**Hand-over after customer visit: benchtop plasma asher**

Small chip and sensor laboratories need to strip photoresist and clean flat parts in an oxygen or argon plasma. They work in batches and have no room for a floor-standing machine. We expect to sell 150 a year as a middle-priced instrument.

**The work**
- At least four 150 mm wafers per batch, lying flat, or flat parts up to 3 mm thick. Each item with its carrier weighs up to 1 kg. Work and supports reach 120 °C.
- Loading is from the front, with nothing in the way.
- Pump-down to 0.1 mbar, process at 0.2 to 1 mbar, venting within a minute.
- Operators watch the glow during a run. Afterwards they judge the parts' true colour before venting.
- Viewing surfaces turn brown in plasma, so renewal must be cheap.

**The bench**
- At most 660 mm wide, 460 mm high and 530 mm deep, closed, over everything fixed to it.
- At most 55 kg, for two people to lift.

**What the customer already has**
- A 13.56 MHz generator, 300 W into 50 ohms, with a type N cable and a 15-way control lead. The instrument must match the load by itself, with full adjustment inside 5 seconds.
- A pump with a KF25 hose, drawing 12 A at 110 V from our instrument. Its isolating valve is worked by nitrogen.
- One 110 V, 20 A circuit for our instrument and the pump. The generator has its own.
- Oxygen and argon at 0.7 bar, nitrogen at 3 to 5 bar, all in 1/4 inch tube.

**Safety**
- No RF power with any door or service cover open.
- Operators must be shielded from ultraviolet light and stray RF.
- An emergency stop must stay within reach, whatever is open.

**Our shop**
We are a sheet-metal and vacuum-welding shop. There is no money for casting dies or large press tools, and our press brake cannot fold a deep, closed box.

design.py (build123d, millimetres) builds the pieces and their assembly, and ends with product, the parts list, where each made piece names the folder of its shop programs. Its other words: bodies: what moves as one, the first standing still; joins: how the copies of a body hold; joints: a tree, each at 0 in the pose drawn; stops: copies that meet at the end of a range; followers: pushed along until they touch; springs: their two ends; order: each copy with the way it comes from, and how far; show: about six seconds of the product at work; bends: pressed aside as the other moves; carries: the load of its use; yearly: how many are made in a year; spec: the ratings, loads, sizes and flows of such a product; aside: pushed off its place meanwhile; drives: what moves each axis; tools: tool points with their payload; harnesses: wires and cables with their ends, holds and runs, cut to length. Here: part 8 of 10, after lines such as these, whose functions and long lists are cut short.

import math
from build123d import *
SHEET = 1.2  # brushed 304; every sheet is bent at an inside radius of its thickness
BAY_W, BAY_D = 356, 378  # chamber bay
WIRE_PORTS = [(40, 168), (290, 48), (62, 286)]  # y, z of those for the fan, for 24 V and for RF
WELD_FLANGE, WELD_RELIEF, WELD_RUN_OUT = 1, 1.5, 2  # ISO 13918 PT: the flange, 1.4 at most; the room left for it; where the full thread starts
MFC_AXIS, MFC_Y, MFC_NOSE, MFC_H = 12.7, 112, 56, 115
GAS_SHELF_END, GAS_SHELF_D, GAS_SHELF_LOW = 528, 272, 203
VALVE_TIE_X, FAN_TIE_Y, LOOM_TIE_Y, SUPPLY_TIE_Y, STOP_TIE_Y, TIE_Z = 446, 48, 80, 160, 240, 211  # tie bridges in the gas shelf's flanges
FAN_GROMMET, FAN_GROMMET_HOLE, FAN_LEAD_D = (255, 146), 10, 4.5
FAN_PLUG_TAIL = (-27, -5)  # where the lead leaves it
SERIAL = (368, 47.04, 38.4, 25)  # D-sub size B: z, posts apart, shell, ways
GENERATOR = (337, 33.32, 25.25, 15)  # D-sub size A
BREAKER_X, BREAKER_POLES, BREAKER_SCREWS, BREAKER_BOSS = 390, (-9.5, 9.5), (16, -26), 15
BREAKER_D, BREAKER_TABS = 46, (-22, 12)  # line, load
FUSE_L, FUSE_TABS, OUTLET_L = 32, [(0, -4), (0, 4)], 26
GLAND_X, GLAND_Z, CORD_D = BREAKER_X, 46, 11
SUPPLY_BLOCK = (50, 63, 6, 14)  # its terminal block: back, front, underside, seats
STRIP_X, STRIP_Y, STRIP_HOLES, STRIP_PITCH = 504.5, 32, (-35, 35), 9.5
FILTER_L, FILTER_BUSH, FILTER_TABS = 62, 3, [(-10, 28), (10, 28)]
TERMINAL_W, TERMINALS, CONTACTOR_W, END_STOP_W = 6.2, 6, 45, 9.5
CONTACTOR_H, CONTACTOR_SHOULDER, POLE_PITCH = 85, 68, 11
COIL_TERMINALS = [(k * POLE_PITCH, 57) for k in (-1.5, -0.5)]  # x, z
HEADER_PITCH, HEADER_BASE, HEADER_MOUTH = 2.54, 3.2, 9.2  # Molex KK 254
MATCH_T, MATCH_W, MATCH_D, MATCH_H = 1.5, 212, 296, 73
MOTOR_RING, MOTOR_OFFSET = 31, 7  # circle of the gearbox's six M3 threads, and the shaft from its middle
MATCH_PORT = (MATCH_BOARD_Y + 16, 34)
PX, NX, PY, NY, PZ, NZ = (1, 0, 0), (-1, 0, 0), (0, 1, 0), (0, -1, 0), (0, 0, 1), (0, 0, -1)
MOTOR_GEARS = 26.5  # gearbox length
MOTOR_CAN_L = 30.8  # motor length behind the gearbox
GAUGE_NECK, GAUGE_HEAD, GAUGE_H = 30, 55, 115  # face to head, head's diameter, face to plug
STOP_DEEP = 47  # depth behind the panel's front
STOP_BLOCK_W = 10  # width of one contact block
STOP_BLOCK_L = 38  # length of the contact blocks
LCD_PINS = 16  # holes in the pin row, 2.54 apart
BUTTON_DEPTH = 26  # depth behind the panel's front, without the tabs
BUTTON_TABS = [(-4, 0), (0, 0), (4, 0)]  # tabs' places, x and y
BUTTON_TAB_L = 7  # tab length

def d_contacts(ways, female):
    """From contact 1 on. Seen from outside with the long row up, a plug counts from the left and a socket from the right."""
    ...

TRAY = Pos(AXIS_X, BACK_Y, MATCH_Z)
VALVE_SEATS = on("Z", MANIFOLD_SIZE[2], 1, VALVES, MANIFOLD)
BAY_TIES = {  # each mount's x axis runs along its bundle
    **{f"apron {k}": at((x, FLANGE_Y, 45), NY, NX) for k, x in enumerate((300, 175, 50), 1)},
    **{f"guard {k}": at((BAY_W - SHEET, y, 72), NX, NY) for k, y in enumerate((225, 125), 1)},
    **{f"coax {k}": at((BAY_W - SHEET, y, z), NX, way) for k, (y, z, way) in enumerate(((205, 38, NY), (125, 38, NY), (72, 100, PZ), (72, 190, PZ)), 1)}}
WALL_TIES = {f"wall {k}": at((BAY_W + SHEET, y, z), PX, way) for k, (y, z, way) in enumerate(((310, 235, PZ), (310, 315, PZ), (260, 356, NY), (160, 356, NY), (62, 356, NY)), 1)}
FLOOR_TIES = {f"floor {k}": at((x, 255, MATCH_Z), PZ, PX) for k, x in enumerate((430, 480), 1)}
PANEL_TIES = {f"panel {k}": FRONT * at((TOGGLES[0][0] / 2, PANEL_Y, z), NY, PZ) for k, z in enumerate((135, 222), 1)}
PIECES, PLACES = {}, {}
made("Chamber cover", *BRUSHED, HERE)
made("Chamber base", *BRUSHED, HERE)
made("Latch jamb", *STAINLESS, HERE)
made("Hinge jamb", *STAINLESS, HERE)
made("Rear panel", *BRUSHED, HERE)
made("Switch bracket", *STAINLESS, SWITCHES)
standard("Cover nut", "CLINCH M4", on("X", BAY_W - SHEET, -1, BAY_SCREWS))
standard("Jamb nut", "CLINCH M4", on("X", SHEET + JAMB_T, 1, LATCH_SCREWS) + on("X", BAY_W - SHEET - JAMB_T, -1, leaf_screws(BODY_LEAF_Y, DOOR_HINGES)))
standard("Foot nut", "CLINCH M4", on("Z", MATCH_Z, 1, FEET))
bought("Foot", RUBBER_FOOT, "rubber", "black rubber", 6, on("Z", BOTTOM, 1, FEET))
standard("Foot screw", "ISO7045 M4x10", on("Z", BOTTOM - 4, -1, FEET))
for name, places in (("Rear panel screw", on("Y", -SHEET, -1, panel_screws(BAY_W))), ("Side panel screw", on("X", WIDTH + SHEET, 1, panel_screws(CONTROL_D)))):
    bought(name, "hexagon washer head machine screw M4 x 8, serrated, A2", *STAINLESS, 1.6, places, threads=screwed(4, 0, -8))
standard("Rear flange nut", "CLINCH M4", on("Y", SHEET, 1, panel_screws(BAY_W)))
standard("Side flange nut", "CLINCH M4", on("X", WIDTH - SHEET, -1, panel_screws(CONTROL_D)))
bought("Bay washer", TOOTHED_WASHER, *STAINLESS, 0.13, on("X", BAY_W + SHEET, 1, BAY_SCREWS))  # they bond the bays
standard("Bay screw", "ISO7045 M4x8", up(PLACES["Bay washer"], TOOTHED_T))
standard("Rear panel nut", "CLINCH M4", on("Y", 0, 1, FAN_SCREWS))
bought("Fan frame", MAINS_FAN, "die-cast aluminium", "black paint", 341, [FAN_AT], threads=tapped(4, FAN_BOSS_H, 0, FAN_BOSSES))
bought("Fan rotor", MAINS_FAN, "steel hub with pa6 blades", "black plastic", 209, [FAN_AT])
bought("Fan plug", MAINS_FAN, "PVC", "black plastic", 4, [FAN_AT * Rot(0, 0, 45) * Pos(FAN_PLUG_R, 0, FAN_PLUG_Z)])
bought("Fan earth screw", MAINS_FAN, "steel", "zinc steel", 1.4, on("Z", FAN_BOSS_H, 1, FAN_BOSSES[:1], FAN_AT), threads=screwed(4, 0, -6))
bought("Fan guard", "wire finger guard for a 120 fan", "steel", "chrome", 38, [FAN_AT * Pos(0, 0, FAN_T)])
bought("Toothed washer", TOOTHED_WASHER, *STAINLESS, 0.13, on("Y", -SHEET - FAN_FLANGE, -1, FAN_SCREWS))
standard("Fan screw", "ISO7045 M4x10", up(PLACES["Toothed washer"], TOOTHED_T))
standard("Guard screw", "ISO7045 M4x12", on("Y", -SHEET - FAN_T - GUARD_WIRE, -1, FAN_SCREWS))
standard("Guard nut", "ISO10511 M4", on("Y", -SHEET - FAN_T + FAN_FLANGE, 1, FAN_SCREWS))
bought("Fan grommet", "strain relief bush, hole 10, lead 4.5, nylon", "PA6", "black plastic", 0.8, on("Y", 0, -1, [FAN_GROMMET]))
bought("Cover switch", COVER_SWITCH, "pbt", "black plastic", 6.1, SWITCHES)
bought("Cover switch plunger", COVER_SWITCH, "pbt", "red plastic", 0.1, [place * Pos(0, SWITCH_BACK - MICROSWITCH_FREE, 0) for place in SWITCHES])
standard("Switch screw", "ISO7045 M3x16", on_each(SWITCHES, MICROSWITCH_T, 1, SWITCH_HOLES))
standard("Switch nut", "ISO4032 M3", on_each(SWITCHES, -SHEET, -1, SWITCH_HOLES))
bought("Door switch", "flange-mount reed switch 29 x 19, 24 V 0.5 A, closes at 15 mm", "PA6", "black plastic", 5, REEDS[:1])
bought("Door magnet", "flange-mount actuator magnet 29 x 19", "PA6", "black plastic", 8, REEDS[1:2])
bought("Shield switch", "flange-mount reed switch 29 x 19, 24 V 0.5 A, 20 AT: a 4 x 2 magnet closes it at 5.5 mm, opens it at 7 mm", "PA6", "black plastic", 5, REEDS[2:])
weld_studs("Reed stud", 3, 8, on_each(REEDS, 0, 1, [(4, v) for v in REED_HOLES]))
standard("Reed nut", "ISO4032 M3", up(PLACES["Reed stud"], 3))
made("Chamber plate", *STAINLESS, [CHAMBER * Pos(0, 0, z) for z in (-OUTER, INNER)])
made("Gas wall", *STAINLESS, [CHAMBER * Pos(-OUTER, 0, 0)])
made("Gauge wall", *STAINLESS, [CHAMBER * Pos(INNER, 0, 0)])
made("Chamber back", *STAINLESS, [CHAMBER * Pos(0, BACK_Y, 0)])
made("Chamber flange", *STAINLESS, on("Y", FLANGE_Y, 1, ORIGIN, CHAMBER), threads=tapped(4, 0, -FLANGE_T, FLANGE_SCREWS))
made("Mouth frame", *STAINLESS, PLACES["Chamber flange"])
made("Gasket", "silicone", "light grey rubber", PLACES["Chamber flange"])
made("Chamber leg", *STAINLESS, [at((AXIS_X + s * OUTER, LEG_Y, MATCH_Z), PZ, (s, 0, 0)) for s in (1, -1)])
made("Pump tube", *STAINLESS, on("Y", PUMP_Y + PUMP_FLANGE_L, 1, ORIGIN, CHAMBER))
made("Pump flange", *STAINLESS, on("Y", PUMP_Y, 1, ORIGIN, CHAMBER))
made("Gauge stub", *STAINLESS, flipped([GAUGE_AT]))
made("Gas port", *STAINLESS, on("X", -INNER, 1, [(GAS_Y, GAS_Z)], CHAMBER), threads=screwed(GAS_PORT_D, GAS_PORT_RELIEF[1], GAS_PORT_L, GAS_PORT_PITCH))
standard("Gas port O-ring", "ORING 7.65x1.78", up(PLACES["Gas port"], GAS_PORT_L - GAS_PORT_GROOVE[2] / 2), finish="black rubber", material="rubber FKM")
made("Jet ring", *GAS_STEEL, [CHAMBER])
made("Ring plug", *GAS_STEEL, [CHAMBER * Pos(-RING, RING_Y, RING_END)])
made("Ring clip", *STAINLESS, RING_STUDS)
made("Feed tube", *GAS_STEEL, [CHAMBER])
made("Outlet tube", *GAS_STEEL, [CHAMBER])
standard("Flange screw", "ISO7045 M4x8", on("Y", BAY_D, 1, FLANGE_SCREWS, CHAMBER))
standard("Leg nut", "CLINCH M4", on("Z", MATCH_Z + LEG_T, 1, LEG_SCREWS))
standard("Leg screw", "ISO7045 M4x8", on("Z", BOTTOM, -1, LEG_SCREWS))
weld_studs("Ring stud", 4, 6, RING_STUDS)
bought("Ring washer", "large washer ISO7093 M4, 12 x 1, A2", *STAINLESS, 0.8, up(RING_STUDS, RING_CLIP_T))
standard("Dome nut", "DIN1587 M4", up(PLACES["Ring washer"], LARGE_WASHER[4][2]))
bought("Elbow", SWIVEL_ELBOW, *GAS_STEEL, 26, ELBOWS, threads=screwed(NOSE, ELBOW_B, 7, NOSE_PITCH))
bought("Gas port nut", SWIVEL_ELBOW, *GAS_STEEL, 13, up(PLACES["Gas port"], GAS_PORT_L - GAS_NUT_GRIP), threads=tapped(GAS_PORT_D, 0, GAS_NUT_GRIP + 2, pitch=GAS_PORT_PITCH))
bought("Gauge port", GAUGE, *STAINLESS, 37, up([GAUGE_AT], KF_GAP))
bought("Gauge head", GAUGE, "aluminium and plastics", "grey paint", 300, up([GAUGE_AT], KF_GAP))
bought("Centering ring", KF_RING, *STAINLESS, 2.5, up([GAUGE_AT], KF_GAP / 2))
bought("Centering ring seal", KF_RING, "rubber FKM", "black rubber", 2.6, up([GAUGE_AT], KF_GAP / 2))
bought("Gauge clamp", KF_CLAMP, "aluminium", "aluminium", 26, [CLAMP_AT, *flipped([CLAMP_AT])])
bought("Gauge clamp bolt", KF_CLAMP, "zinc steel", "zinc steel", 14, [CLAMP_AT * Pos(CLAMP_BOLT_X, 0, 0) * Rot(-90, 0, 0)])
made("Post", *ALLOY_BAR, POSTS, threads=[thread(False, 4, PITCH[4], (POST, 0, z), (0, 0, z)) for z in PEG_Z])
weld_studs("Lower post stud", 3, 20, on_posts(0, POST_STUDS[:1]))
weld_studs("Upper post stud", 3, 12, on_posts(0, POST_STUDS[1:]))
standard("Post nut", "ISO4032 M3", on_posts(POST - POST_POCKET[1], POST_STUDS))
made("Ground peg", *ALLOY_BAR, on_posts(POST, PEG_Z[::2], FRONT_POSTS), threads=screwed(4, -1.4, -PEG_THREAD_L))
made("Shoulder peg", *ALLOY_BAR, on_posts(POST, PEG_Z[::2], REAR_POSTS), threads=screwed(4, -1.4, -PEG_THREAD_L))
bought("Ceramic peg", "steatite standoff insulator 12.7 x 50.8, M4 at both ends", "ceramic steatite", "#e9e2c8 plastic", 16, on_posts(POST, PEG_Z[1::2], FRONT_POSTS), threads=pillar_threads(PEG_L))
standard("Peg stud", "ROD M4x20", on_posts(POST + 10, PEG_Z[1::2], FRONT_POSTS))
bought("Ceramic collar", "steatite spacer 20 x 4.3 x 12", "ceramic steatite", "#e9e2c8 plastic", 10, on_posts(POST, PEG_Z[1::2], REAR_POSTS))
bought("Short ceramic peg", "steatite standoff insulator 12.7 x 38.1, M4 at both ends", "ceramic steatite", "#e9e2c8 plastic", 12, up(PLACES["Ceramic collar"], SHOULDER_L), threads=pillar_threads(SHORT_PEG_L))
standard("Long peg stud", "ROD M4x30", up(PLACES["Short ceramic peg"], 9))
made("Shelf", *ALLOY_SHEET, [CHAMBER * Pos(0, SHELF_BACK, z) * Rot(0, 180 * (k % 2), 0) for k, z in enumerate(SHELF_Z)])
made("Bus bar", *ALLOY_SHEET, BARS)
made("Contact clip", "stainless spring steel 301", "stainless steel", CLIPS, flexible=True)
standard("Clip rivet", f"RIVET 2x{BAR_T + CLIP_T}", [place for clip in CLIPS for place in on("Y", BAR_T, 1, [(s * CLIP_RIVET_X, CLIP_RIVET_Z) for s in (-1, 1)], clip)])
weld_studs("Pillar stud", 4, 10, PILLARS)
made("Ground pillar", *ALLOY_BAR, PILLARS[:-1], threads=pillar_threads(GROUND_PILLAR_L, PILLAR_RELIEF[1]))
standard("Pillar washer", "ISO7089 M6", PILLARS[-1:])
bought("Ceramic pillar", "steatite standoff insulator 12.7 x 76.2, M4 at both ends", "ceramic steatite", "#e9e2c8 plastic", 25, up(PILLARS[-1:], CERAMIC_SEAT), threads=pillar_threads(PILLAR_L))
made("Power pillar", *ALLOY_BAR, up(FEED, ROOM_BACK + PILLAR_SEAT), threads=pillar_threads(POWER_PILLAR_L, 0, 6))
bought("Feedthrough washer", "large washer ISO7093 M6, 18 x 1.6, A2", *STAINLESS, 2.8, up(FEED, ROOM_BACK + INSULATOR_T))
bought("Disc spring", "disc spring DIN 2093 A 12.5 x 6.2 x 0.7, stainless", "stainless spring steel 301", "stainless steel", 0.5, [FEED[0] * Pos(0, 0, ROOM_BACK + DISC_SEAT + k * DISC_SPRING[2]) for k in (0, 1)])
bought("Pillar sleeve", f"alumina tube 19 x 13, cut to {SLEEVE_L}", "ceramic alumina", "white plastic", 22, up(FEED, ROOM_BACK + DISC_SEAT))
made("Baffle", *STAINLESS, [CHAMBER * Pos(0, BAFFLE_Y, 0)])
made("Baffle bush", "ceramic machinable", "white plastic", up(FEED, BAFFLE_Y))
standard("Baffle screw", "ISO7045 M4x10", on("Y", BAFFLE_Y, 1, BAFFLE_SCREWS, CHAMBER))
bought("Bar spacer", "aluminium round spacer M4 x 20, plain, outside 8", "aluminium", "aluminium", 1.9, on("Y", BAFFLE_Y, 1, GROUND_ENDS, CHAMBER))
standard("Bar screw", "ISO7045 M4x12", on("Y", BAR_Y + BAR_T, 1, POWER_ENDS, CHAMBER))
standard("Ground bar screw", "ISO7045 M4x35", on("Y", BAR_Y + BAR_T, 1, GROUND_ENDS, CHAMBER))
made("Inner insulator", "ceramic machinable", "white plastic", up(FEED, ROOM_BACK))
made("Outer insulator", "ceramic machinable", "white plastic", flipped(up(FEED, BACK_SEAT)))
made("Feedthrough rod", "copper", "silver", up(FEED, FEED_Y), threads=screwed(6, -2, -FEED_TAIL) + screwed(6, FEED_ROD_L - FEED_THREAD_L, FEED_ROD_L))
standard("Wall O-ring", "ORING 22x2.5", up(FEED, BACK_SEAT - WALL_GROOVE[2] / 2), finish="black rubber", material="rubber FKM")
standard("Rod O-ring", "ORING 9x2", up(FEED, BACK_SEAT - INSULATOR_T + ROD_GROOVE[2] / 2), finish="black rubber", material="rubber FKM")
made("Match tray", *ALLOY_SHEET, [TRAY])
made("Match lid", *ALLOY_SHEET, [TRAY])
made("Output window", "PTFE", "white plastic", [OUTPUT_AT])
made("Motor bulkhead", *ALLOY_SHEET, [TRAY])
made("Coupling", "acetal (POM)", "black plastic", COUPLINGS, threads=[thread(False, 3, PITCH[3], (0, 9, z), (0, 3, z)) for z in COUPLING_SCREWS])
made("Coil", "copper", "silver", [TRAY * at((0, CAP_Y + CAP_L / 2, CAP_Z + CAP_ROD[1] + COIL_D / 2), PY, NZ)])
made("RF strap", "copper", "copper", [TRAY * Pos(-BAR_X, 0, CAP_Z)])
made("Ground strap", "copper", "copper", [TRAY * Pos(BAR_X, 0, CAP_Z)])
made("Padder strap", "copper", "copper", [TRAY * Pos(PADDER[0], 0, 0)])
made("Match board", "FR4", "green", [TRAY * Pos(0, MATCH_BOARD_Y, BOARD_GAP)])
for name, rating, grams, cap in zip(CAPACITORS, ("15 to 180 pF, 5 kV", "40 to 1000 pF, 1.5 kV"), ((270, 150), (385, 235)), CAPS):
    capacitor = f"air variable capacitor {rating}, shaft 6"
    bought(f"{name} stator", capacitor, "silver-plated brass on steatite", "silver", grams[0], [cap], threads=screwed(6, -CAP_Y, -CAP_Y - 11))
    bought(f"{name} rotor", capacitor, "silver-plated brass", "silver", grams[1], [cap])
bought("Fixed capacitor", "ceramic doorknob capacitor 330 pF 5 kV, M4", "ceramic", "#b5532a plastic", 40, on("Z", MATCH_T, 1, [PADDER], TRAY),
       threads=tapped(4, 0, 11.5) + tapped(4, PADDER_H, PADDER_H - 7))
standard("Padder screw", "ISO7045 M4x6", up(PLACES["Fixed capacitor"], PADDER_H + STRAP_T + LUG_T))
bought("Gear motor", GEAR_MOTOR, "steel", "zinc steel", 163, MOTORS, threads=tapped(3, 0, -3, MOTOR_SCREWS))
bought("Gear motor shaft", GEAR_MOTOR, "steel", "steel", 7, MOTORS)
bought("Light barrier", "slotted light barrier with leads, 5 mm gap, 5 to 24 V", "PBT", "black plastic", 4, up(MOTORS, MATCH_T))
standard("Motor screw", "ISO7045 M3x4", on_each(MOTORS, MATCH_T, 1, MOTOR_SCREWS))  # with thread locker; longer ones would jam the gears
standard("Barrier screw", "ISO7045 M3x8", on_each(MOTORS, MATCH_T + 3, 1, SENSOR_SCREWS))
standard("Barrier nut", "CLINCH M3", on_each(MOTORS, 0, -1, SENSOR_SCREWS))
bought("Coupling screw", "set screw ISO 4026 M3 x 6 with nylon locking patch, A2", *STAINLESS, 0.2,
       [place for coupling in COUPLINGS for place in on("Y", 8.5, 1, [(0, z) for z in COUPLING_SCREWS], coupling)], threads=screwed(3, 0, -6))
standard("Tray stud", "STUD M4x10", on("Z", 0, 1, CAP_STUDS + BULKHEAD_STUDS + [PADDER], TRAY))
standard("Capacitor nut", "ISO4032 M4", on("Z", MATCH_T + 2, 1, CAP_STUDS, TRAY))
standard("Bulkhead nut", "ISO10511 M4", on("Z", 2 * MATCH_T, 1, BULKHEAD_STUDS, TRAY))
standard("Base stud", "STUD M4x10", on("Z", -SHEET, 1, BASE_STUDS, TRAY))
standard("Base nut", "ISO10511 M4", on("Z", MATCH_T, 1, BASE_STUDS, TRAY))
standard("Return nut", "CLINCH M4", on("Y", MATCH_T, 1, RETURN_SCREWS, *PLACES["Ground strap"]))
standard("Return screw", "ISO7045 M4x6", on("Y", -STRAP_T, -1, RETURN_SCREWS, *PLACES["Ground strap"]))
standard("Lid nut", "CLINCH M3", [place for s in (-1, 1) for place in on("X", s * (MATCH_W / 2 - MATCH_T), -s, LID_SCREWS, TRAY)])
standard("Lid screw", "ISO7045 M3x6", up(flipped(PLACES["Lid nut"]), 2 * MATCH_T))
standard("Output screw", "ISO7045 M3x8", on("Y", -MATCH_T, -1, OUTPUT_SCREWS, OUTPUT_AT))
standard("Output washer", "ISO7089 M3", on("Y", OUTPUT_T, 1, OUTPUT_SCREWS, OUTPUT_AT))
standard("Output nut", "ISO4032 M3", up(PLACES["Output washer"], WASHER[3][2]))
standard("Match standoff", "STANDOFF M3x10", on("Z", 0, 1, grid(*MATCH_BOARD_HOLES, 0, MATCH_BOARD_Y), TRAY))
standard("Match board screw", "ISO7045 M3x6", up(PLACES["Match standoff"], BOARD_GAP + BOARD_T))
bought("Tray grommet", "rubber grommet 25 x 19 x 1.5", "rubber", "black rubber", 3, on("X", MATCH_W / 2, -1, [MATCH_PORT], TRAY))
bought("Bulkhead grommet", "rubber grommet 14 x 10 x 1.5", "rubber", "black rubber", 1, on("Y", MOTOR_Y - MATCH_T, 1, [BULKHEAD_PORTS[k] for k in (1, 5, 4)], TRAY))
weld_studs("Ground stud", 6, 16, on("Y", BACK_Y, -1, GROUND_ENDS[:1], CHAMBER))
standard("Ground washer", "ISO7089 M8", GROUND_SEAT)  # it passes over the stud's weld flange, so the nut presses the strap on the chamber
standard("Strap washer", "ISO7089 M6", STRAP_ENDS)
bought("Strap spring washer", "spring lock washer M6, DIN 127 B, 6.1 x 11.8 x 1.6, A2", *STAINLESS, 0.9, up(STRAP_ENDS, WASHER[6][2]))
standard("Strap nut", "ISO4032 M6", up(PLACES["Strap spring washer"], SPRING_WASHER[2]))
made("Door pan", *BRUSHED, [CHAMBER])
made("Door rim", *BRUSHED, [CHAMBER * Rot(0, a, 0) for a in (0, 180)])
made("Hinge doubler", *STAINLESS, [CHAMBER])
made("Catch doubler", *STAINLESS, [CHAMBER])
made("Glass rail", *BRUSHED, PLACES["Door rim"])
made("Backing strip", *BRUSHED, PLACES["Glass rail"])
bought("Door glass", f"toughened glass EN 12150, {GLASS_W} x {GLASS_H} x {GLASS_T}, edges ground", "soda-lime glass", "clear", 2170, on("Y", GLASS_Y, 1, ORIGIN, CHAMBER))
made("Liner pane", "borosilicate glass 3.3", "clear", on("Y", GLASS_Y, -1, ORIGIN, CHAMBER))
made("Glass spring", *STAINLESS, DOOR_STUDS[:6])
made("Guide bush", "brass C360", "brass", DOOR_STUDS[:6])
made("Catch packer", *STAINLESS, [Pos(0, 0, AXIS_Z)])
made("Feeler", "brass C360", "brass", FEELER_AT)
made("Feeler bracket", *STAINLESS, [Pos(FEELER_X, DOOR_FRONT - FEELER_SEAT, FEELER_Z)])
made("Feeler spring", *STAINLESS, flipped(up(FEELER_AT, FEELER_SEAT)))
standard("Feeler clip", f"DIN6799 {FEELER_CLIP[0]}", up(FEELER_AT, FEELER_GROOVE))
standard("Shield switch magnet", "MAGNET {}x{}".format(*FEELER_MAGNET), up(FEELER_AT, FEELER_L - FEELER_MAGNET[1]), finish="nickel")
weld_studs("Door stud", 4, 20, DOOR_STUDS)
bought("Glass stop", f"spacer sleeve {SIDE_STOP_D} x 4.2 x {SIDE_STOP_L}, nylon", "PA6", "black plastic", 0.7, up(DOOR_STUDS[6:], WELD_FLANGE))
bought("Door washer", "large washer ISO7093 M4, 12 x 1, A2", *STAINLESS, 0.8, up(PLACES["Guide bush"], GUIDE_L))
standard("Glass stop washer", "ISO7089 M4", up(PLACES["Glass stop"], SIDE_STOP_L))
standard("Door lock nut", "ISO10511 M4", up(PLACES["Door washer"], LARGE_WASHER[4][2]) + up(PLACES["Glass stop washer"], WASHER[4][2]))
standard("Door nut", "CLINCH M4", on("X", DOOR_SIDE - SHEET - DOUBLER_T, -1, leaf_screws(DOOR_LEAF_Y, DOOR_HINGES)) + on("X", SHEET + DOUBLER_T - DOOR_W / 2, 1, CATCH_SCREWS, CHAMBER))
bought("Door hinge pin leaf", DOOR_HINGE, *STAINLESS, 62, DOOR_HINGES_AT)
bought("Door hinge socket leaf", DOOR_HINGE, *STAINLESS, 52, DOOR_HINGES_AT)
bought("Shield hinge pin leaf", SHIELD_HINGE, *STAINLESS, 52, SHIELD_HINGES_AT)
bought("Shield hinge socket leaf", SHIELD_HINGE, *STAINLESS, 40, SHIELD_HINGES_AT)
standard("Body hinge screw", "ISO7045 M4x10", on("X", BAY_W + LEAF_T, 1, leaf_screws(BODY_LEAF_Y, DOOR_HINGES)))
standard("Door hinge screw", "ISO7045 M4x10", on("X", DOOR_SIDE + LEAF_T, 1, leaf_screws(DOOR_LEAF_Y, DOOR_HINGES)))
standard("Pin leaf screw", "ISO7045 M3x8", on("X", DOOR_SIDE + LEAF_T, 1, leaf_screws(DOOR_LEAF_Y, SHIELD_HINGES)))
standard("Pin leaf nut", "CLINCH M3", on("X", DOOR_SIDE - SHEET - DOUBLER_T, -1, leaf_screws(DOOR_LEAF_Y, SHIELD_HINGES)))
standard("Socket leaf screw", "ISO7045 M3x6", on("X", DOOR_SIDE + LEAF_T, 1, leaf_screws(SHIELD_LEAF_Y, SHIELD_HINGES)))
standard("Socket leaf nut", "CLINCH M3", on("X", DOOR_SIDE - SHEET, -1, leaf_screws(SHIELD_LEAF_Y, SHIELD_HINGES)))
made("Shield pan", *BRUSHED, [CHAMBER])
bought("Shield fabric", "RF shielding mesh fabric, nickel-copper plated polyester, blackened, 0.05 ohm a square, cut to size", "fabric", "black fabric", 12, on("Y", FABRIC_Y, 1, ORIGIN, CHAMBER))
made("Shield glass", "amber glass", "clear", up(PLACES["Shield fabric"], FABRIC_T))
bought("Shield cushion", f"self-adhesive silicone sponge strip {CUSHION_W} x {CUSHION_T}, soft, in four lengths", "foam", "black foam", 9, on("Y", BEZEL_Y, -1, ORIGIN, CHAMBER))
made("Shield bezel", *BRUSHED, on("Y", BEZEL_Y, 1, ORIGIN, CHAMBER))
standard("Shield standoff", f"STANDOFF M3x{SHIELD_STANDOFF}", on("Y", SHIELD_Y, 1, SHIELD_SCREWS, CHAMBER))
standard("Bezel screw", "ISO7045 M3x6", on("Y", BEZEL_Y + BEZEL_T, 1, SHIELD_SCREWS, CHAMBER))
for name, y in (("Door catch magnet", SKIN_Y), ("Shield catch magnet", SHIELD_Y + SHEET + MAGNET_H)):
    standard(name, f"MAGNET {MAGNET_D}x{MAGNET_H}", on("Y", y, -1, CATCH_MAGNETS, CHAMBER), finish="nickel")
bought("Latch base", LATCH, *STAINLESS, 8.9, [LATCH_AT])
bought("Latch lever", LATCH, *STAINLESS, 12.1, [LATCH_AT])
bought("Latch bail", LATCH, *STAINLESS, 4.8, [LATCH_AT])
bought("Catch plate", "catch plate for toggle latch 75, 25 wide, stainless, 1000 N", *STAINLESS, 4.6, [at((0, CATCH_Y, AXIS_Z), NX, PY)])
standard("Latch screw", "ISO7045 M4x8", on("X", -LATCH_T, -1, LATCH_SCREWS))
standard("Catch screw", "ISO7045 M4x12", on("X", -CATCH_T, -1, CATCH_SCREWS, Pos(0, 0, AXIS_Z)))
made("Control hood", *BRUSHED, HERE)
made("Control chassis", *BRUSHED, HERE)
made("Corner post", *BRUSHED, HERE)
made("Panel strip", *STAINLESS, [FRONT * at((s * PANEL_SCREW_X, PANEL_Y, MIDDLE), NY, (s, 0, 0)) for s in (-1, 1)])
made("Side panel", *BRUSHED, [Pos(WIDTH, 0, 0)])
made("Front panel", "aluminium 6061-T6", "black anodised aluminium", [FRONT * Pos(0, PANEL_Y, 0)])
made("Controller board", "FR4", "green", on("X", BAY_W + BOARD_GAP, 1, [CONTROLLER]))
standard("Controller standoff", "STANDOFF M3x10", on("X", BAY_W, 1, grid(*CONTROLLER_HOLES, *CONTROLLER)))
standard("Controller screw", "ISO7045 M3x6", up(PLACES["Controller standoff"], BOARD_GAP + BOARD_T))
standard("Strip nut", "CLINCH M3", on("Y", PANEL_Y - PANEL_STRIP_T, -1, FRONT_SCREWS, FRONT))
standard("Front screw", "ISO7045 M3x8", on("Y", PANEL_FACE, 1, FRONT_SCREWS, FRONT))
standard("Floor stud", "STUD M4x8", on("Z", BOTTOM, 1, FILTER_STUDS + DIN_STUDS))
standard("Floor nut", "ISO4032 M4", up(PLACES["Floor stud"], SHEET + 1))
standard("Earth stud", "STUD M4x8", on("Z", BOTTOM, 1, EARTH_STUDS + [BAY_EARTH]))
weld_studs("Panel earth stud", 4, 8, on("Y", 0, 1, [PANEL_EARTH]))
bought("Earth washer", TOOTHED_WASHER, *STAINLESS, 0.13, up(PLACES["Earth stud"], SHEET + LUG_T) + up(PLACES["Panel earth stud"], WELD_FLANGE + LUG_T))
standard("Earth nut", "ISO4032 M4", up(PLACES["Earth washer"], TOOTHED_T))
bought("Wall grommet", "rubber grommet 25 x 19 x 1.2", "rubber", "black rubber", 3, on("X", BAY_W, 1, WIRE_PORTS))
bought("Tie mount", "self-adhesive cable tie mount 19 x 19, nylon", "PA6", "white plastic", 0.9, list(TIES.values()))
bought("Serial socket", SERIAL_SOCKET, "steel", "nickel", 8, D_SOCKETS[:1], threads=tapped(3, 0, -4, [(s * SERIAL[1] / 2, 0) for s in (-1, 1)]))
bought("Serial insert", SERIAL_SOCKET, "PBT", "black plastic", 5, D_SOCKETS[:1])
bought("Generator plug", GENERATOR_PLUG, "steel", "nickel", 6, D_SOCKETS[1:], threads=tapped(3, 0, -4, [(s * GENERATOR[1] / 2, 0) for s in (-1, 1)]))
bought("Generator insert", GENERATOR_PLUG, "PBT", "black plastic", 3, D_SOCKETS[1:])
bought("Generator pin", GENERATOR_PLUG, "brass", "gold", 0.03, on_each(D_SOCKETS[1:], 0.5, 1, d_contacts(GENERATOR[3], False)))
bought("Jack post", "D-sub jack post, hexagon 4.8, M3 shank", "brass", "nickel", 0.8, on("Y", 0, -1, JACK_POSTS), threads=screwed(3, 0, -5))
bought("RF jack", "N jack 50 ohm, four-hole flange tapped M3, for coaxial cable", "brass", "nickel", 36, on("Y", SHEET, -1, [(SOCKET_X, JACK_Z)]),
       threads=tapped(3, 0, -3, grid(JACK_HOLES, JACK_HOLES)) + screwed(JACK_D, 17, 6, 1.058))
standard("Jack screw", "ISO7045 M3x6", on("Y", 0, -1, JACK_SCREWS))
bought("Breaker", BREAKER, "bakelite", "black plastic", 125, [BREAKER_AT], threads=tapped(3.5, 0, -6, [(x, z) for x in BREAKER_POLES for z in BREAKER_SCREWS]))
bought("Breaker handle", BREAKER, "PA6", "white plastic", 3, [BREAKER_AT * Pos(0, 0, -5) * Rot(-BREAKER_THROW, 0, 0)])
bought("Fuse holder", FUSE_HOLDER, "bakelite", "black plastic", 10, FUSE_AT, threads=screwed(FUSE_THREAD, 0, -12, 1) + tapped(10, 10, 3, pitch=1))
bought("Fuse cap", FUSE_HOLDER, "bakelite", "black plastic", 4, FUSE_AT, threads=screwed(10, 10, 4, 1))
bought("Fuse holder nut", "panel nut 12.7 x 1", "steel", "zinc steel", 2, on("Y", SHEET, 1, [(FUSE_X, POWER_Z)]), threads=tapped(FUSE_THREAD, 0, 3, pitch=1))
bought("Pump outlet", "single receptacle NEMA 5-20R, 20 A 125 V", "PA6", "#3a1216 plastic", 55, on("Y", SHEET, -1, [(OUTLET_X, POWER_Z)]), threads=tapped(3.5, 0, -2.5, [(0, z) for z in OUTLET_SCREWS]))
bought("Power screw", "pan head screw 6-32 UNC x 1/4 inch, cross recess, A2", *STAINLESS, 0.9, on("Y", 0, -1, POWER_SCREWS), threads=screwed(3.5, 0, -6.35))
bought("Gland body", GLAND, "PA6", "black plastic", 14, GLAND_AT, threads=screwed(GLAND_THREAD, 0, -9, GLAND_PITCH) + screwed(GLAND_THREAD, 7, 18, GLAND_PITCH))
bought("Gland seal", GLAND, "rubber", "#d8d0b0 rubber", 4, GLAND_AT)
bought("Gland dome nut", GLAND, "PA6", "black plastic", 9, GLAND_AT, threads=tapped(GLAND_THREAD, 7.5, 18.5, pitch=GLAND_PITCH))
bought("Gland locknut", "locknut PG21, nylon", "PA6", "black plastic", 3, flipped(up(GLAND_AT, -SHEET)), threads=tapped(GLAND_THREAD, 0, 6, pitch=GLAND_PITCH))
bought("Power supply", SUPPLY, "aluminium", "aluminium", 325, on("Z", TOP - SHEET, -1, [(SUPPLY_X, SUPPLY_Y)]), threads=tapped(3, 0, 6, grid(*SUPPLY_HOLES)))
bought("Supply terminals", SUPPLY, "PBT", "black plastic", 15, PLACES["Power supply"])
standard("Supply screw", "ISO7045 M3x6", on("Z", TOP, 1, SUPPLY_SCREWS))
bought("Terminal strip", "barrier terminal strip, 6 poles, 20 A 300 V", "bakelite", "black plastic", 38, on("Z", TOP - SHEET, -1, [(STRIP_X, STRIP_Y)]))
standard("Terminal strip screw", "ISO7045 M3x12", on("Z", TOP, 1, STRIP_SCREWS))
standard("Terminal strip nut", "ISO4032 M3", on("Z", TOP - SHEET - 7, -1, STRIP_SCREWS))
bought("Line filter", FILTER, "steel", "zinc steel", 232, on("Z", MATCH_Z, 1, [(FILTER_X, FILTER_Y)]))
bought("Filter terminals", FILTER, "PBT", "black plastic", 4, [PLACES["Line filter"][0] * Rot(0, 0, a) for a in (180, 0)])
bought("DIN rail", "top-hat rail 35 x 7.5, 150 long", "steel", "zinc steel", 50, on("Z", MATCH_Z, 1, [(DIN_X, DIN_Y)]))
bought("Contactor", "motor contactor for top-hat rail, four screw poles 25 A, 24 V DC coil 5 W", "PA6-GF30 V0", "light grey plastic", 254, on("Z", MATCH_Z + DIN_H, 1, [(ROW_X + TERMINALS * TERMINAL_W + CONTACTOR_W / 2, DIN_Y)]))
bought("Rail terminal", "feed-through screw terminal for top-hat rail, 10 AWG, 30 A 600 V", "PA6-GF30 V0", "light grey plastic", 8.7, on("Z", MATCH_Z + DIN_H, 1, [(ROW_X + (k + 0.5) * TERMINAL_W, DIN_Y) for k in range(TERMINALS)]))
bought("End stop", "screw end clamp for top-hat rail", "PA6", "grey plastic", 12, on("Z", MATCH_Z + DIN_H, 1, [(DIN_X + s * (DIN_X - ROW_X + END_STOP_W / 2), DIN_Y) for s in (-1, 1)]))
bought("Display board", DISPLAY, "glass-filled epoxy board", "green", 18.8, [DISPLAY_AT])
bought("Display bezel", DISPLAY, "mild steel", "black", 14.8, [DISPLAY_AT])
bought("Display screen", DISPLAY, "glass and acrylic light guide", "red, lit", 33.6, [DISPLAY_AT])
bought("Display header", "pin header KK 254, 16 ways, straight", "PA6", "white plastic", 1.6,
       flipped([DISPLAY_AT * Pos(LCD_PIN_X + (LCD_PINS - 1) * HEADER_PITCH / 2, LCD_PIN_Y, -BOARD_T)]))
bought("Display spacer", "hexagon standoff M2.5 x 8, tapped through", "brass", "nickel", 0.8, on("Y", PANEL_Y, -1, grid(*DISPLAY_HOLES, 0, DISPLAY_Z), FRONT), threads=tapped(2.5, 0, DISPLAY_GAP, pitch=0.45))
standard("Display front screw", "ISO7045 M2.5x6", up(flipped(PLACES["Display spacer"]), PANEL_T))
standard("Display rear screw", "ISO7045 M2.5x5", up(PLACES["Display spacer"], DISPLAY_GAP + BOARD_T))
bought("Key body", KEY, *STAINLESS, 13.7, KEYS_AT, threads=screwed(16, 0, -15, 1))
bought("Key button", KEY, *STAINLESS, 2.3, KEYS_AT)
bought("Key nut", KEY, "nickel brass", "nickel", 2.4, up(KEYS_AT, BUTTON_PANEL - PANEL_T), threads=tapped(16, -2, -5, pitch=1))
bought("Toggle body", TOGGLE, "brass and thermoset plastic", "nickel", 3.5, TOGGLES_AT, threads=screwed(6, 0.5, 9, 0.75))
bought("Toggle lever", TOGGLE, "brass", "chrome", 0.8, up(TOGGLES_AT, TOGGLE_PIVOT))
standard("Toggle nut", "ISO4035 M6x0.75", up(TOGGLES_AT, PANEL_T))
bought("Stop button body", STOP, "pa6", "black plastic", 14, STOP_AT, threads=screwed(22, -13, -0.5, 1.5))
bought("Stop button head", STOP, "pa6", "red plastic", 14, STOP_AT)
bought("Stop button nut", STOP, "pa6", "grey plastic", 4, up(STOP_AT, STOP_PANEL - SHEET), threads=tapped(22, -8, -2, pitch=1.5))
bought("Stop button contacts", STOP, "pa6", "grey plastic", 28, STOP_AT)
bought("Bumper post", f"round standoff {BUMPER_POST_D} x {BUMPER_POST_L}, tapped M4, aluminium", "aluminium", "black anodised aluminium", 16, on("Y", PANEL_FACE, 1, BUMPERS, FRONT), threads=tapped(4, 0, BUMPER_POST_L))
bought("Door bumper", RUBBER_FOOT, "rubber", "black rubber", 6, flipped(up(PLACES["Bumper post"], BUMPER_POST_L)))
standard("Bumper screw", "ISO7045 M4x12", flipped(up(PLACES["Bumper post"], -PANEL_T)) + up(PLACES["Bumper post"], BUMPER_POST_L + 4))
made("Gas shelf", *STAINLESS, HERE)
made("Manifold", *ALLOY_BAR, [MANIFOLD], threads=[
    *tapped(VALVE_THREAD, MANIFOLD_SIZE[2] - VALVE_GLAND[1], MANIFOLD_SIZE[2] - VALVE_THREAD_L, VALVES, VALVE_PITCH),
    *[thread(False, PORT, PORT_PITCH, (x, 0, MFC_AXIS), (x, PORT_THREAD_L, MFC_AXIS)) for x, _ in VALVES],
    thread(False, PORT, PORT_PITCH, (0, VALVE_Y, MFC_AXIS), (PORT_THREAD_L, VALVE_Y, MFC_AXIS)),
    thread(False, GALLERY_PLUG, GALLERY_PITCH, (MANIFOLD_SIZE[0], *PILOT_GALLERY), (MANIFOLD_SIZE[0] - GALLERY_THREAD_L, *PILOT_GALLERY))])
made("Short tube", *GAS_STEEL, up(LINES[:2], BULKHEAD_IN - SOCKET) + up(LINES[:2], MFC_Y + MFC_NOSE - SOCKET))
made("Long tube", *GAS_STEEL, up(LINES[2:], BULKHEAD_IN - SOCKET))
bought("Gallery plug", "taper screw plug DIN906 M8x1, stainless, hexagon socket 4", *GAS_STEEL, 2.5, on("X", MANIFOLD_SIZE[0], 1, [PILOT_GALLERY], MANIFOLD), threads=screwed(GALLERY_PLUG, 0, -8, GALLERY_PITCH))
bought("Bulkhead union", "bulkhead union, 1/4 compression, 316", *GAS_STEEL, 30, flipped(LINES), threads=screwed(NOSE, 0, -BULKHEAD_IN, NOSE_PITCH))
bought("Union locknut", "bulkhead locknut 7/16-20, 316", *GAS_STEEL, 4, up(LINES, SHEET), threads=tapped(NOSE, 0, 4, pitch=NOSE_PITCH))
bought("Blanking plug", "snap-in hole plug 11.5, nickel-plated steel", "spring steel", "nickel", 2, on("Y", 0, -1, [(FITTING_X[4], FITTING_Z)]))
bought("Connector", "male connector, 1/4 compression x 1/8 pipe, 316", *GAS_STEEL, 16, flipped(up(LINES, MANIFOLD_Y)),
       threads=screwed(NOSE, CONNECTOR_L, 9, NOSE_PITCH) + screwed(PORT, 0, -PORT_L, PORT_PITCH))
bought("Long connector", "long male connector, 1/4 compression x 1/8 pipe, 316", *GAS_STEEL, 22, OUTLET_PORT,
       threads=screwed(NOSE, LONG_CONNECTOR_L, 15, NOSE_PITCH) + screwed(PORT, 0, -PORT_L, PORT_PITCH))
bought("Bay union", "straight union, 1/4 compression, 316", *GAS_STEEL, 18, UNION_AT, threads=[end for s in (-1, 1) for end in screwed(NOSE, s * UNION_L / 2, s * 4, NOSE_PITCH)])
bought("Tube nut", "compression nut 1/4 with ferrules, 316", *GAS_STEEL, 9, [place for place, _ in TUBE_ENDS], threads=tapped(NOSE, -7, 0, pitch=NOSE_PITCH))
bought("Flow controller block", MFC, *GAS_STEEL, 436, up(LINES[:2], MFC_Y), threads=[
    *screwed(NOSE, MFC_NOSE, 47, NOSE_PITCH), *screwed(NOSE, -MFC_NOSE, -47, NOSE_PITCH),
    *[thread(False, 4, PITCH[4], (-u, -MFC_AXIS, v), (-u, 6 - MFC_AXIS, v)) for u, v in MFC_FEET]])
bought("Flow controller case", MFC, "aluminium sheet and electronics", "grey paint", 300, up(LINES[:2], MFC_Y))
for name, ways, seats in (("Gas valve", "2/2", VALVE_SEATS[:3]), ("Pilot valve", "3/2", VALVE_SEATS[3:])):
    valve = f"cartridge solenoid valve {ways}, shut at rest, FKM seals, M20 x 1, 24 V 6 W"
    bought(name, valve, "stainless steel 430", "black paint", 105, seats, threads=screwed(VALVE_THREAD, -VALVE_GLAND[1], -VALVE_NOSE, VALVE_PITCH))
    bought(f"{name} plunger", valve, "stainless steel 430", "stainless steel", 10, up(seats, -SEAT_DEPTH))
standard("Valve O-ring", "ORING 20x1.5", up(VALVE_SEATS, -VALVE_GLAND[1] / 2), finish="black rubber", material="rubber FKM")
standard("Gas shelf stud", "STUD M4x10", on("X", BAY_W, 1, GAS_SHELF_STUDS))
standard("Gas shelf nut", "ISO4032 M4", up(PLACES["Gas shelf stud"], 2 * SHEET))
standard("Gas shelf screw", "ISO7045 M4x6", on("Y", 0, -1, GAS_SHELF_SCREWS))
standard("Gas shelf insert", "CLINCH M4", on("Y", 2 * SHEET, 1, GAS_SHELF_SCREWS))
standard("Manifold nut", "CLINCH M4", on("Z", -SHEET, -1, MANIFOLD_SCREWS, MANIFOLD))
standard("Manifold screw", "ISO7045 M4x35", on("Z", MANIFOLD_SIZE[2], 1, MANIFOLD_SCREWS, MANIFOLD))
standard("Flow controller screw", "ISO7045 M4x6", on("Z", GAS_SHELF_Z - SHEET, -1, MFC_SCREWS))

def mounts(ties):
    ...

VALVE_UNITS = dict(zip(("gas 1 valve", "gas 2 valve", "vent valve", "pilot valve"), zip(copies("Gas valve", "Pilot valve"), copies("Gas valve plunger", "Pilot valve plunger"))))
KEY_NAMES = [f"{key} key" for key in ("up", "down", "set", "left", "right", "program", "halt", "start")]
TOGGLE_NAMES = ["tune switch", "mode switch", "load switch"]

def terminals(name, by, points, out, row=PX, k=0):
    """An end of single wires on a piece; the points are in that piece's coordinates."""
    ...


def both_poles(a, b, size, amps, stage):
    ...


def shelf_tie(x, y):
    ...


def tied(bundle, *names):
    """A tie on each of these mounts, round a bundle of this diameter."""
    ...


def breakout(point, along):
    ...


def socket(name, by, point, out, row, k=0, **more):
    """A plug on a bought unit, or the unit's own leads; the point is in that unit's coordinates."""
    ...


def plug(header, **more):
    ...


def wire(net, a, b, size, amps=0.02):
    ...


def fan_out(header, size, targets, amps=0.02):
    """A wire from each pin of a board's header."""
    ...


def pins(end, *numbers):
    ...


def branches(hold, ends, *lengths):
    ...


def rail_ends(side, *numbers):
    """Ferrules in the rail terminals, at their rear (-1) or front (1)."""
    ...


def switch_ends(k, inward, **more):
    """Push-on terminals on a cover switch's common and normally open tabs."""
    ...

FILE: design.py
def solder_cups(name, ways, female, *numbers):
    end = terminals(name, "solder", [(*d_contacts(ways, female)[k - 1], -7) for k in numbers], PY)
    return end | {"pins": dict(zip(map(str, numbers), end["pins"].values()))}


BAYS_JOINED, PANEL_ON = "Bay screw-1", "Front screw-1"
CORD_AT = Vector(GLAND_X, 0, GLAND_Z)
BREAKER_LINE, BREAKER_LOAD = ([(x, z, -BREAKER_D) for x in BREAKER_POLES] for z in BREAKER_TABS)
FILTER_IN, FILTER_OUT = (terminals("Filter terminals", "spade 6.3", [(FILTER_L / 2, s * y, z) for y, z in FILTER_TABS], (s, 0, 0), PY, k) for k, s in enumerate((-1, 1)))
SUPPLY_IN, SUPPLY_OUT = (terminals("Supply terminals", "fork", [(57, k * STRIP_PITCH, SUPPLY_BLOCK[3]) for k in poles], PX, NZ) for poles in ((3, 2, 1), (-3, -2, -1, 0)))
CONTACTOR_IN, CONTACTOR_OUT = (terminals("Contactor", "ferrule", [(k * POLE_PITCH, s * CONTACTOR_H / 2, CONTACTOR_SHOULDER / 2) for k in (0.5, 1.5)], (0, s, 0)) for s in (-1, 1))
STRIP_REAR, STRIP_FRONT = (terminals("Terminal strip", "fork", [(k * STRIP_PITCH, -s * 5.5, 10) for k in (1.5, 2.5)], (0, s, 0), NZ) for s in (-1, 1))
CORD_EARTH, OUTLET_EARTH, SUPPLY_EARTH = (terminals("Earth stud", "ring M4", [(0, 0, SHEET)], out, PZ, k) for k, out in enumerate((NX, PX, PX)))
STOP_IN, STOP_OUT = (terminals("Stop button contacts", "ferrule", [(a * STOP_BLOCK_W / 2, -s * STOP_BLOCK_L / 2, 8 - STOP_DEEP) for a in (-1, 1)], (-s, 0, 0), NY) for s in (-1, 1))
KEY_TABS = [(x, y, -BUTTON_DEPTH - BUTTON_TAB_L) for x, y in BUTTON_TABS[:2]]
TOGGLE_TABS = [(x, 0, -14) for x in (0, -4.7, 4.7)]  # the common first
TRAY_PORT = (TRAY * Pos(MATCH_W / 2, *MATCH_PORT)).position
LOW_PORT, RF_PORT = (Vector(BAY_W, *port) for port in WIRE_PORTS[1:])
FAN_COUPLER = Vector(BAY_W - 50, *WIRE_PORTS[0])  # the rear panel unplugs here
MOTOR_TABS = [(x, -MOTOR_OFFSET, -MOTOR_GEARS - MOTOR_CAN_L - 6) for x in (-11, 11)]
HARNESSES = [
    {"name": "Mains cord", "after": "Earth nut-1",
     "ends": {"wall": {"by": "open", "at": list(CORD_AT + (-100, -170, CORD_D / 2 + 0.5 - GLAND_Z)), "out": [0.6, 0.8, 0]},
              "jacket": {"by": "strip", "at": list(CORD_AT + (0, 24, 0)), "along": list(PY)},
              "live": terminals("Breaker", "spade 6.3", BREAKER_LINE[:1], PY), "neutral": terminals("Breaker", "spade 6.3", BREAKER_LINE[1:], PY), "earth": CORD_EARTH},
     "holds": {"gland": {"by": "Gland seal-1", "at": list(CORD_AT + (0, -16, 0)), "along": list(PY)}},
     "runs": [["wall", 197, "gland", 40, "jacket"], *[{"via": ["jacket", 90, pole], "cover": "sleeve"} for pole in ("live", "neutral")], ["jacket", 100, "earth"]],
     "cables": [{"kind": "3x4 cable", "d": CORD_D, "from": "wall", "to": "jacket",
                 "cores": [["L", "1", "1", "black", 14], ["N", "2", "2", "white", 14], ["PE", "3", "3", "green-yellow", 0]]}],
     "wires": [["L", "jacket.1", "live.1", "AWG12 black", 14], ["N", "jacket.2", "neutral.1", "AWG12 white", 14], ["PE", "jacket.3", "earth.1", "AWG12 green-yellow"]]},
    {"name": "Filter feed", "after": "Gauge clamp bolt-1",
     "ends": {"breaker": terminals("Breaker", "spade 6.3", BREAKER_LOAD, PY), "filter": FILTER_IN},
     "runs": [["breaker", 145, [415, 85, 105], [420, 55, 60], "filter"]],
     "wires": both_poles("breaker", "filter", "AWG12", 14, "switched")},
    {"name": "Outlet leads", "after": "Gauge clamp bolt-1",
     "ends": {"contactor": CONTACTOR_OUT, "outlet": terminals("Pump outlet", "screw", [(x, -6, -OUTLET_L) for x in (-8, 8)], PY)},
     "runs": [["contactor", 275, [525, 225, 75], [545, 180, 100], [535, 100, 109], "outlet"]],
     "wires": both_poles("contactor", "outlet", "AWG12", 12, "pump")},
    {"name": "Mains loom", "after": "Gauge clamp bolt-1",
     "ends": {"filter": FILTER_OUT, "contactor": CONTACTOR_IN, "strip": STRIP_FRONT, "outlet earth": OUTLET_EARTH, "supply earth": SUPPLY_EARTH,
              "fuse": terminals("Fuse holder", "spade 6.3", [(*tab, -FUSE_L) for tab in FUSE_TABS], PY, PZ),
              "outlet": terminals("Pump outlet", "screw", [(0, 12, -OUTLET_L)], PY), "supply": SUPPLY_IN},
     "holds": {"low": {"at": [490, 72, 85], "along": list(PZ)}, "middle": {"at": [490, 78, 145], "along": list(PZ)},
               "shelf": shelf_tie(GAS_SHELF_END + 3.5, LOOM_TIE_Y), "high": {"at": [540, 90, 345], "along": list(PZ)}},
     "runs": [["filter", 100, "low", 63, "middle"], {"via": ["middle", 105, [536, 80, 175], "shelf"], "cover": "sleeve"}, ["shelf", 140, "high", 75, "supply"],
              ["contactor", 47, "low"], ["outlet earth", 95, "low"], ["supply earth", 90, "low"], ["fuse", 75, "middle"], ["outlet", 57, "middle"], ["high", 85, "strip"]],
     "wires": [*both_poles("filter", "contactor", "AWG12", 14, "filtered"),
               ["L filtered", "contactor.1", "fuse.1", "AWG12 black", 1.2], ["L fused", "fuse.2", "strip.1", "AWG18 black", 1.2], ["L fused", "strip.1", "supply.1", "AWG18 black", 1],
               ["N filtered", "contactor.2", "strip.2", "AWG12 white", 1.2], ["N filtered", "strip.2", "supply.2", "AWG18 white", 1],
               ["PE", "outlet earth.1", "outlet.1", "AWG12 green-yellow"], ["PE", "supply earth.1", "supply.3", "AWG18 green-yellow"]]},
    {"name": "Fan feed", "after": "Gauge clamp bolt-1",
     "ends": {"socket": {"by": "Mini-Fit 2", "at": list(FAN_COUPLER), "out": list(PX), "row": list(PY), "mates": "Fan lead.plug"}, "strip": STRIP_REAR},
     "holds": {"shelf": shelf_tie(GAS_SHELF_END + 2, FAN_TIE_Y), **tied(3.5, "hood"), **tied(4.1, "fan tie")},
     "runs": [{"via": ["socket", 125, [BAY_W + 10, *WIRE_PORTS[0]], "fan tie", 140, "shelf"], "cover": "sleeve"}, ["shelf", 110, "hood", 112, [524, 8, 385], "strip"]],
     "wires": [["L fused", "socket.1", "strip.1", "AWG20 black", 0.2], ["N filtered", "socket.2", "strip.2", "AWG20 white", 0.2]]},
    {"name": "Fan lead", "after": "@rear panel",
     "ends": {"fan": {"on": "Fan plug-1", "by": "mould", "at": list((PLACES["Fan plug"][0] * Pos(0, *FAN_PLUG_TAIL)).position), "out": [0.7, 0, -0.7]},
              "plug": {"by": "Mini-Fit 2", "at": list(FAN_COUPLER), "out": list(NX), "row": list(PY), "mates": "Fan feed.socket", "fitted_in_place": True}},
     "holds": {"grommet": {"by": "Fan grommet-1", "at": [FAN_GROMMET[0], 0, FAN_GROMMET[1]], "along": list(PY)}},
     "runs": [{"via": ["fan", 72, [256, -16, 114], [265, -15, 128], "grommet", 150, [235, 25, 195], "plug"], "cover": "sleeve"}],
     "wires": [["L fused", "fan.1", "plug.1", "AWG20 black", 0.2], ["N filtered", "fan.2", "plug.2", "AWG20 black", 0.2]]},
    {"name": "Panel earth lead", "after": "Earth nut-4",
     "ends": {"floor": terminals("Earth stud", "ring M4", [(0, 0, SHEET)], NX, PZ, 3), "panel": terminals("Panel earth stud", "ring M4", [(0, 0, WELD_FLANGE)], PX, PY)},
     "runs": [["floor", 200, [290, 45, 50], [300, 50, 120], [315, 25, 130], "panel"]],
     "wires": [["PE", "floor.1", "panel.1", "AWG16 green-yellow"]]},
    {"name": "Supply leads", "after": "Gauge clamp bolt-1",
     "ends": {"supply": SUPPLY_OUT, **rail_ends(-1, 1, 2, 3, 4)},
     "holds": {"shelf": shelf_tie(GAS_SHELF_END + 3, SUPPLY_TIE_Y), "rail": breakout((441, 102, 68), NZ)},
     "runs": [{"via": ["supply", 200, "shelf"], "cover": "ties"}, {"via": ["shelf", 195, [500, 140, 142], "rail"], "cover": "sleeve"}, *branches("rail", rail_ends(-1, 1, 2, 3, 4), 42, 41, 41, 43)],
     "wires": [wire(net, f"supply.{k}", f"terminal {k}.1", "AWG18", 2) for k, net in enumerate(("+24V_IN", "+24V_IN", "GND", "GND"), 1)]},
    {"name": "Coil leads", "after": "Floor nut-3",
     "ends": {"coil": terminals("Contactor", "ferrule", [(x, -CONTACTOR_H / 2, z) for x, z in COIL_TERMINALS], NY), **rail_ends(-1, 5, 6)},
     "holds": {"rail": breakout((459, 102, 58), NZ)},
     "runs": [["coil", 45, "rail"], *branches("rail", rail_ends(-1, 5, 6), 31, 31)],
     "wires": [wire("+24V_SAFE", "terminal 5.1", "coil.1", "AWG20", 0.2), wire("PUMP", "terminal 6.1", "coil.2", "AWG20", 0.2)]},
    {"name": "Controller feed", "after": "Controller screw-3",
     "ends": {**plug("power"), **rail_ends(1, 1, 2, 3, 4, 5, 6)},
     "holds": {"rail": breakout((447, 203, 62), NZ)},
     "runs": [["power", 75, "rail"], *[["rail", 41, f"terminal {k + 1}"] for k in range(TERMINALS)]],
     "wires": fan_out("power", "AWG20", [f"terminal {k}.1" for k in (1, 2, 5, 3, 4, 6)], 2)},
    {"name": "Stop loom", "after": "Switch nut-3",
     "ends": {**plug("stop"), "button in": STOP_IN, "button out": STOP_OUT, **switch_ends(1, NX), **{f"panel {end}": tab for end, tab in switch_ends(2, NY).items()}},
     "holds": {**tied(3.8, *FLOOR_TIES), "fork": breakout((508, 258, 45), PZ), "shelf": shelf_tie(GAS_SHELF_END + 2, STOP_TIE_Y), "riser": breakout((513, 265, 324), PZ)},
     "runs": [["stop", 105, "floor 1", 50, "floor 2", 41, "fork"], ["fork", 175, "shelf", 124, [530, 256, 270], "riser"], ["riser", 70, "button in"], ["riser", 70, "button out"],
              ["fork", 39, "common"], ["fork", 105, [540, 256, 100], "contact"], ["fork", 62, "panel common"], ["fork", 124, [500, 312, 104], "panel contact"]],
     "wires": [*fan_out("stop", "AWG22", ["button out.1", "button in.2", "button in.1", "panel contact.1"], 2), wire("LOOP_STOP", "button out.2", "common.1", "AWG22"),
               wire("LOOP_SIDE", "contact.1", "panel common.1", "AWG22")]},
    {"name": "Guard loom", "after": mounts(BAY_TIES)[-1],
     "ends": {**plug("guards", after=BAYS_JOINED, keyed="a red housing and a label"), **switch_ends(0, PY, after="Switch nut-1"),
              **{end: socket(f"{end.title()} switch", "lead", (-5, s * 14.3, 2), NZ, PX, pitch=2) for end, s in (("door", -1), ("shield", 1))}},
     "holds": {**tied(3.8, "apron 1", "apron 2", "apron 3"), **tied(2.8, "guard 1", "guard 2"), "fork": breakout(LOW_PORT + (-16, 4, 6), NX)},
     "runs": [["guards", 85, list(LOW_PORT + (20, 4, 5)), "fork"], ["fork", 100, "apron 1", 126, "apron 2", 126, "apron 3", 44, "shield"], ["apron 3", 115, [16, 358, 95], "door"],
              ["fork", 80, "guard 1", 101, "guard 2", 110, "common"], ["guard 2", 135, [322, 35, 98], "contact"]],
     "wires": fan_out("guards", "AWG22", ["common.1", "contact.1", *pins("door", 1, 2), *pins("shield", 1, 2)])},
    {"name": "Gauge lead", "after": "Gauge clamp bolt-1",
     "ends": {**plug("gauge"), "head": socket("Gauge head", "D-sub 9", (0, 0, GAUGE_H), PX, PZ)},
     "runs": [{"via": ["gauge", 170, [470, 165, 172], [496, 140, 172], "head"], "cover": "braid"}],
     "wires": fan_out("gauge", "AWG24", pins("head", 2, 3, 9, 4, 1, 8), 0.05)},
    {"name": "Valve leads", "after": "Controller screw-3",
     "ends": {**plug("valves"), **{name: {"on": body, "by": "lead", "at": list(seat.position + (0, 12.5, 24)), "out": list(PY), "row": list(PX), "pitch": 3}
                                   for (name, (body, _)), seat in zip(VALVE_UNITS.items(), VALVE_SEATS)}},
     "holds": {"shelf": shelf_tie(VALVE_TIE_X, GAS_SHELF_D + 2.7)},
     "runs": [{"via": ["valves", 135, [440, 240, 186], "shelf"], "cover": "sleeve"}, *branches("shelf", VALVE_UNITS, 108, 84, 86, 110)],
     "wires": fan_out("valves", "AWG24", [pin for name in VALVE_UNITS for pin in pins(name, 1, 2)], 0.25)},
    {"name": "Upper loom", "after": mounts(WALL_TIES)[0],
     "ends": {**plug("flow"), **plug("generator"), **plug("serial"),
              **{f"gas {k + 1}": socket("Flow controller case", "D-sub 9", (0, MFC_H - MFC_AXIS, -19.5), PZ, PY, k, exit=list(PX)) for k in (0, 1)},
              "rear plug": solder_cups("Generator insert", GENERATOR[3], False, *range(1, 9)), "rear socket": solder_cups("Serial insert", SERIAL[3], True, 2, 3, 7)},
     "holds": {**tied(8, "wall 1", "wall 2", "wall 3", "wall 4"), **tied(5.8, "wall 5"), "board": breakout((398, 298, 208), (-0.5, 0.5, 0.7))},
     "runs": [*branches("board", ("flow", "generator", "serial"), 90, 55, 34), {"via": ["board", 50, "wall 1", 80, "wall 2", 73, "wall 3", 100, "wall 4", 98, "wall 5"], "cover": "ties"},
              ["wall 4", 95, "gas 1"], ["wall 4", 130, "gas 2"], ["wall 5", 95, "rear plug"], ["wall 5", 108, "rear socket"]],
     "wires": [*fan_out("flow", "AWG24", [pin for end in ("gas 1", "gas 2") for pin in pins(end, 7, 4, 3, 2, 8)], 0.17),
               *fan_out("generator", "AWG24", pins("rear plug", *range(1, 9))), *fan_out("serial", "AWG24", pins("rear socket", 2, 3, 7))]},
    {"name": "Display lead", "after": PANEL_ON,
     "ends": {**plug("display"), "module": socket("Display header", f"KK {LCD_PINS}", (0, 0, HEADER_MOUTH), NY, NX)},
     "holds": tied(4.6, "display tie"),
     "runs": [{"via": ["display", 145, "display tie", 140, "module"], "cover": "braid"}],
     "wires": fan_out("display", "AWG26", pins("module", *range(1, 7), *range(11, 17)))},

    {"name": "Panel loom", "after": "Toggle nut-1",
     "ends": {**plug("panel", after=PANEL_ON), **{name: terminals("Key body", "solder", KEY_TABS, NY, k=k) for k, name in enumerate(KEY_NAMES)},
              **{name: terminals("Toggle body", "solder", TOGGLE_TABS, NY, PZ, k) for k, name in enumerate(TOGGLE_NAMES)}},
     "holds": {**tied(5, *PANEL_TIES), "switches": breakout((446.5, 312, 170), (0, -0.5, 0.85)), "keys": breakout((460, 292, 262), (0.3, -0.3, 0.9))},
     "runs": [["panel", 110, "panel 1", 50, "switches", 65, "panel 2", 70, "keys"],
              *branches("switches", TOGGLE_NAMES + KEY_NAMES[6:], 30, 30, 70, 42, 70), *branches("keys", KEY_NAMES[:6], 41, 34, 50, 33, 25, 38)],
     "wires": [*fan_out("panel", "AWG26", [f"{TOGGLE_NAMES[0]}.1", *[pin for name in TOGGLE_NAMES for pin in pins(name, 2, 3)], *[f"{name}.2" for name in KEY_NAMES], f"{KEY_NAMES[-1]}.1"]),
               *[wire("GND", f"{a}.1", f"{b}.1", "AWG26") for names in (TOGGLE_NAMES, KEY_NAMES) for a, b in zip(names, names[1:])]]},
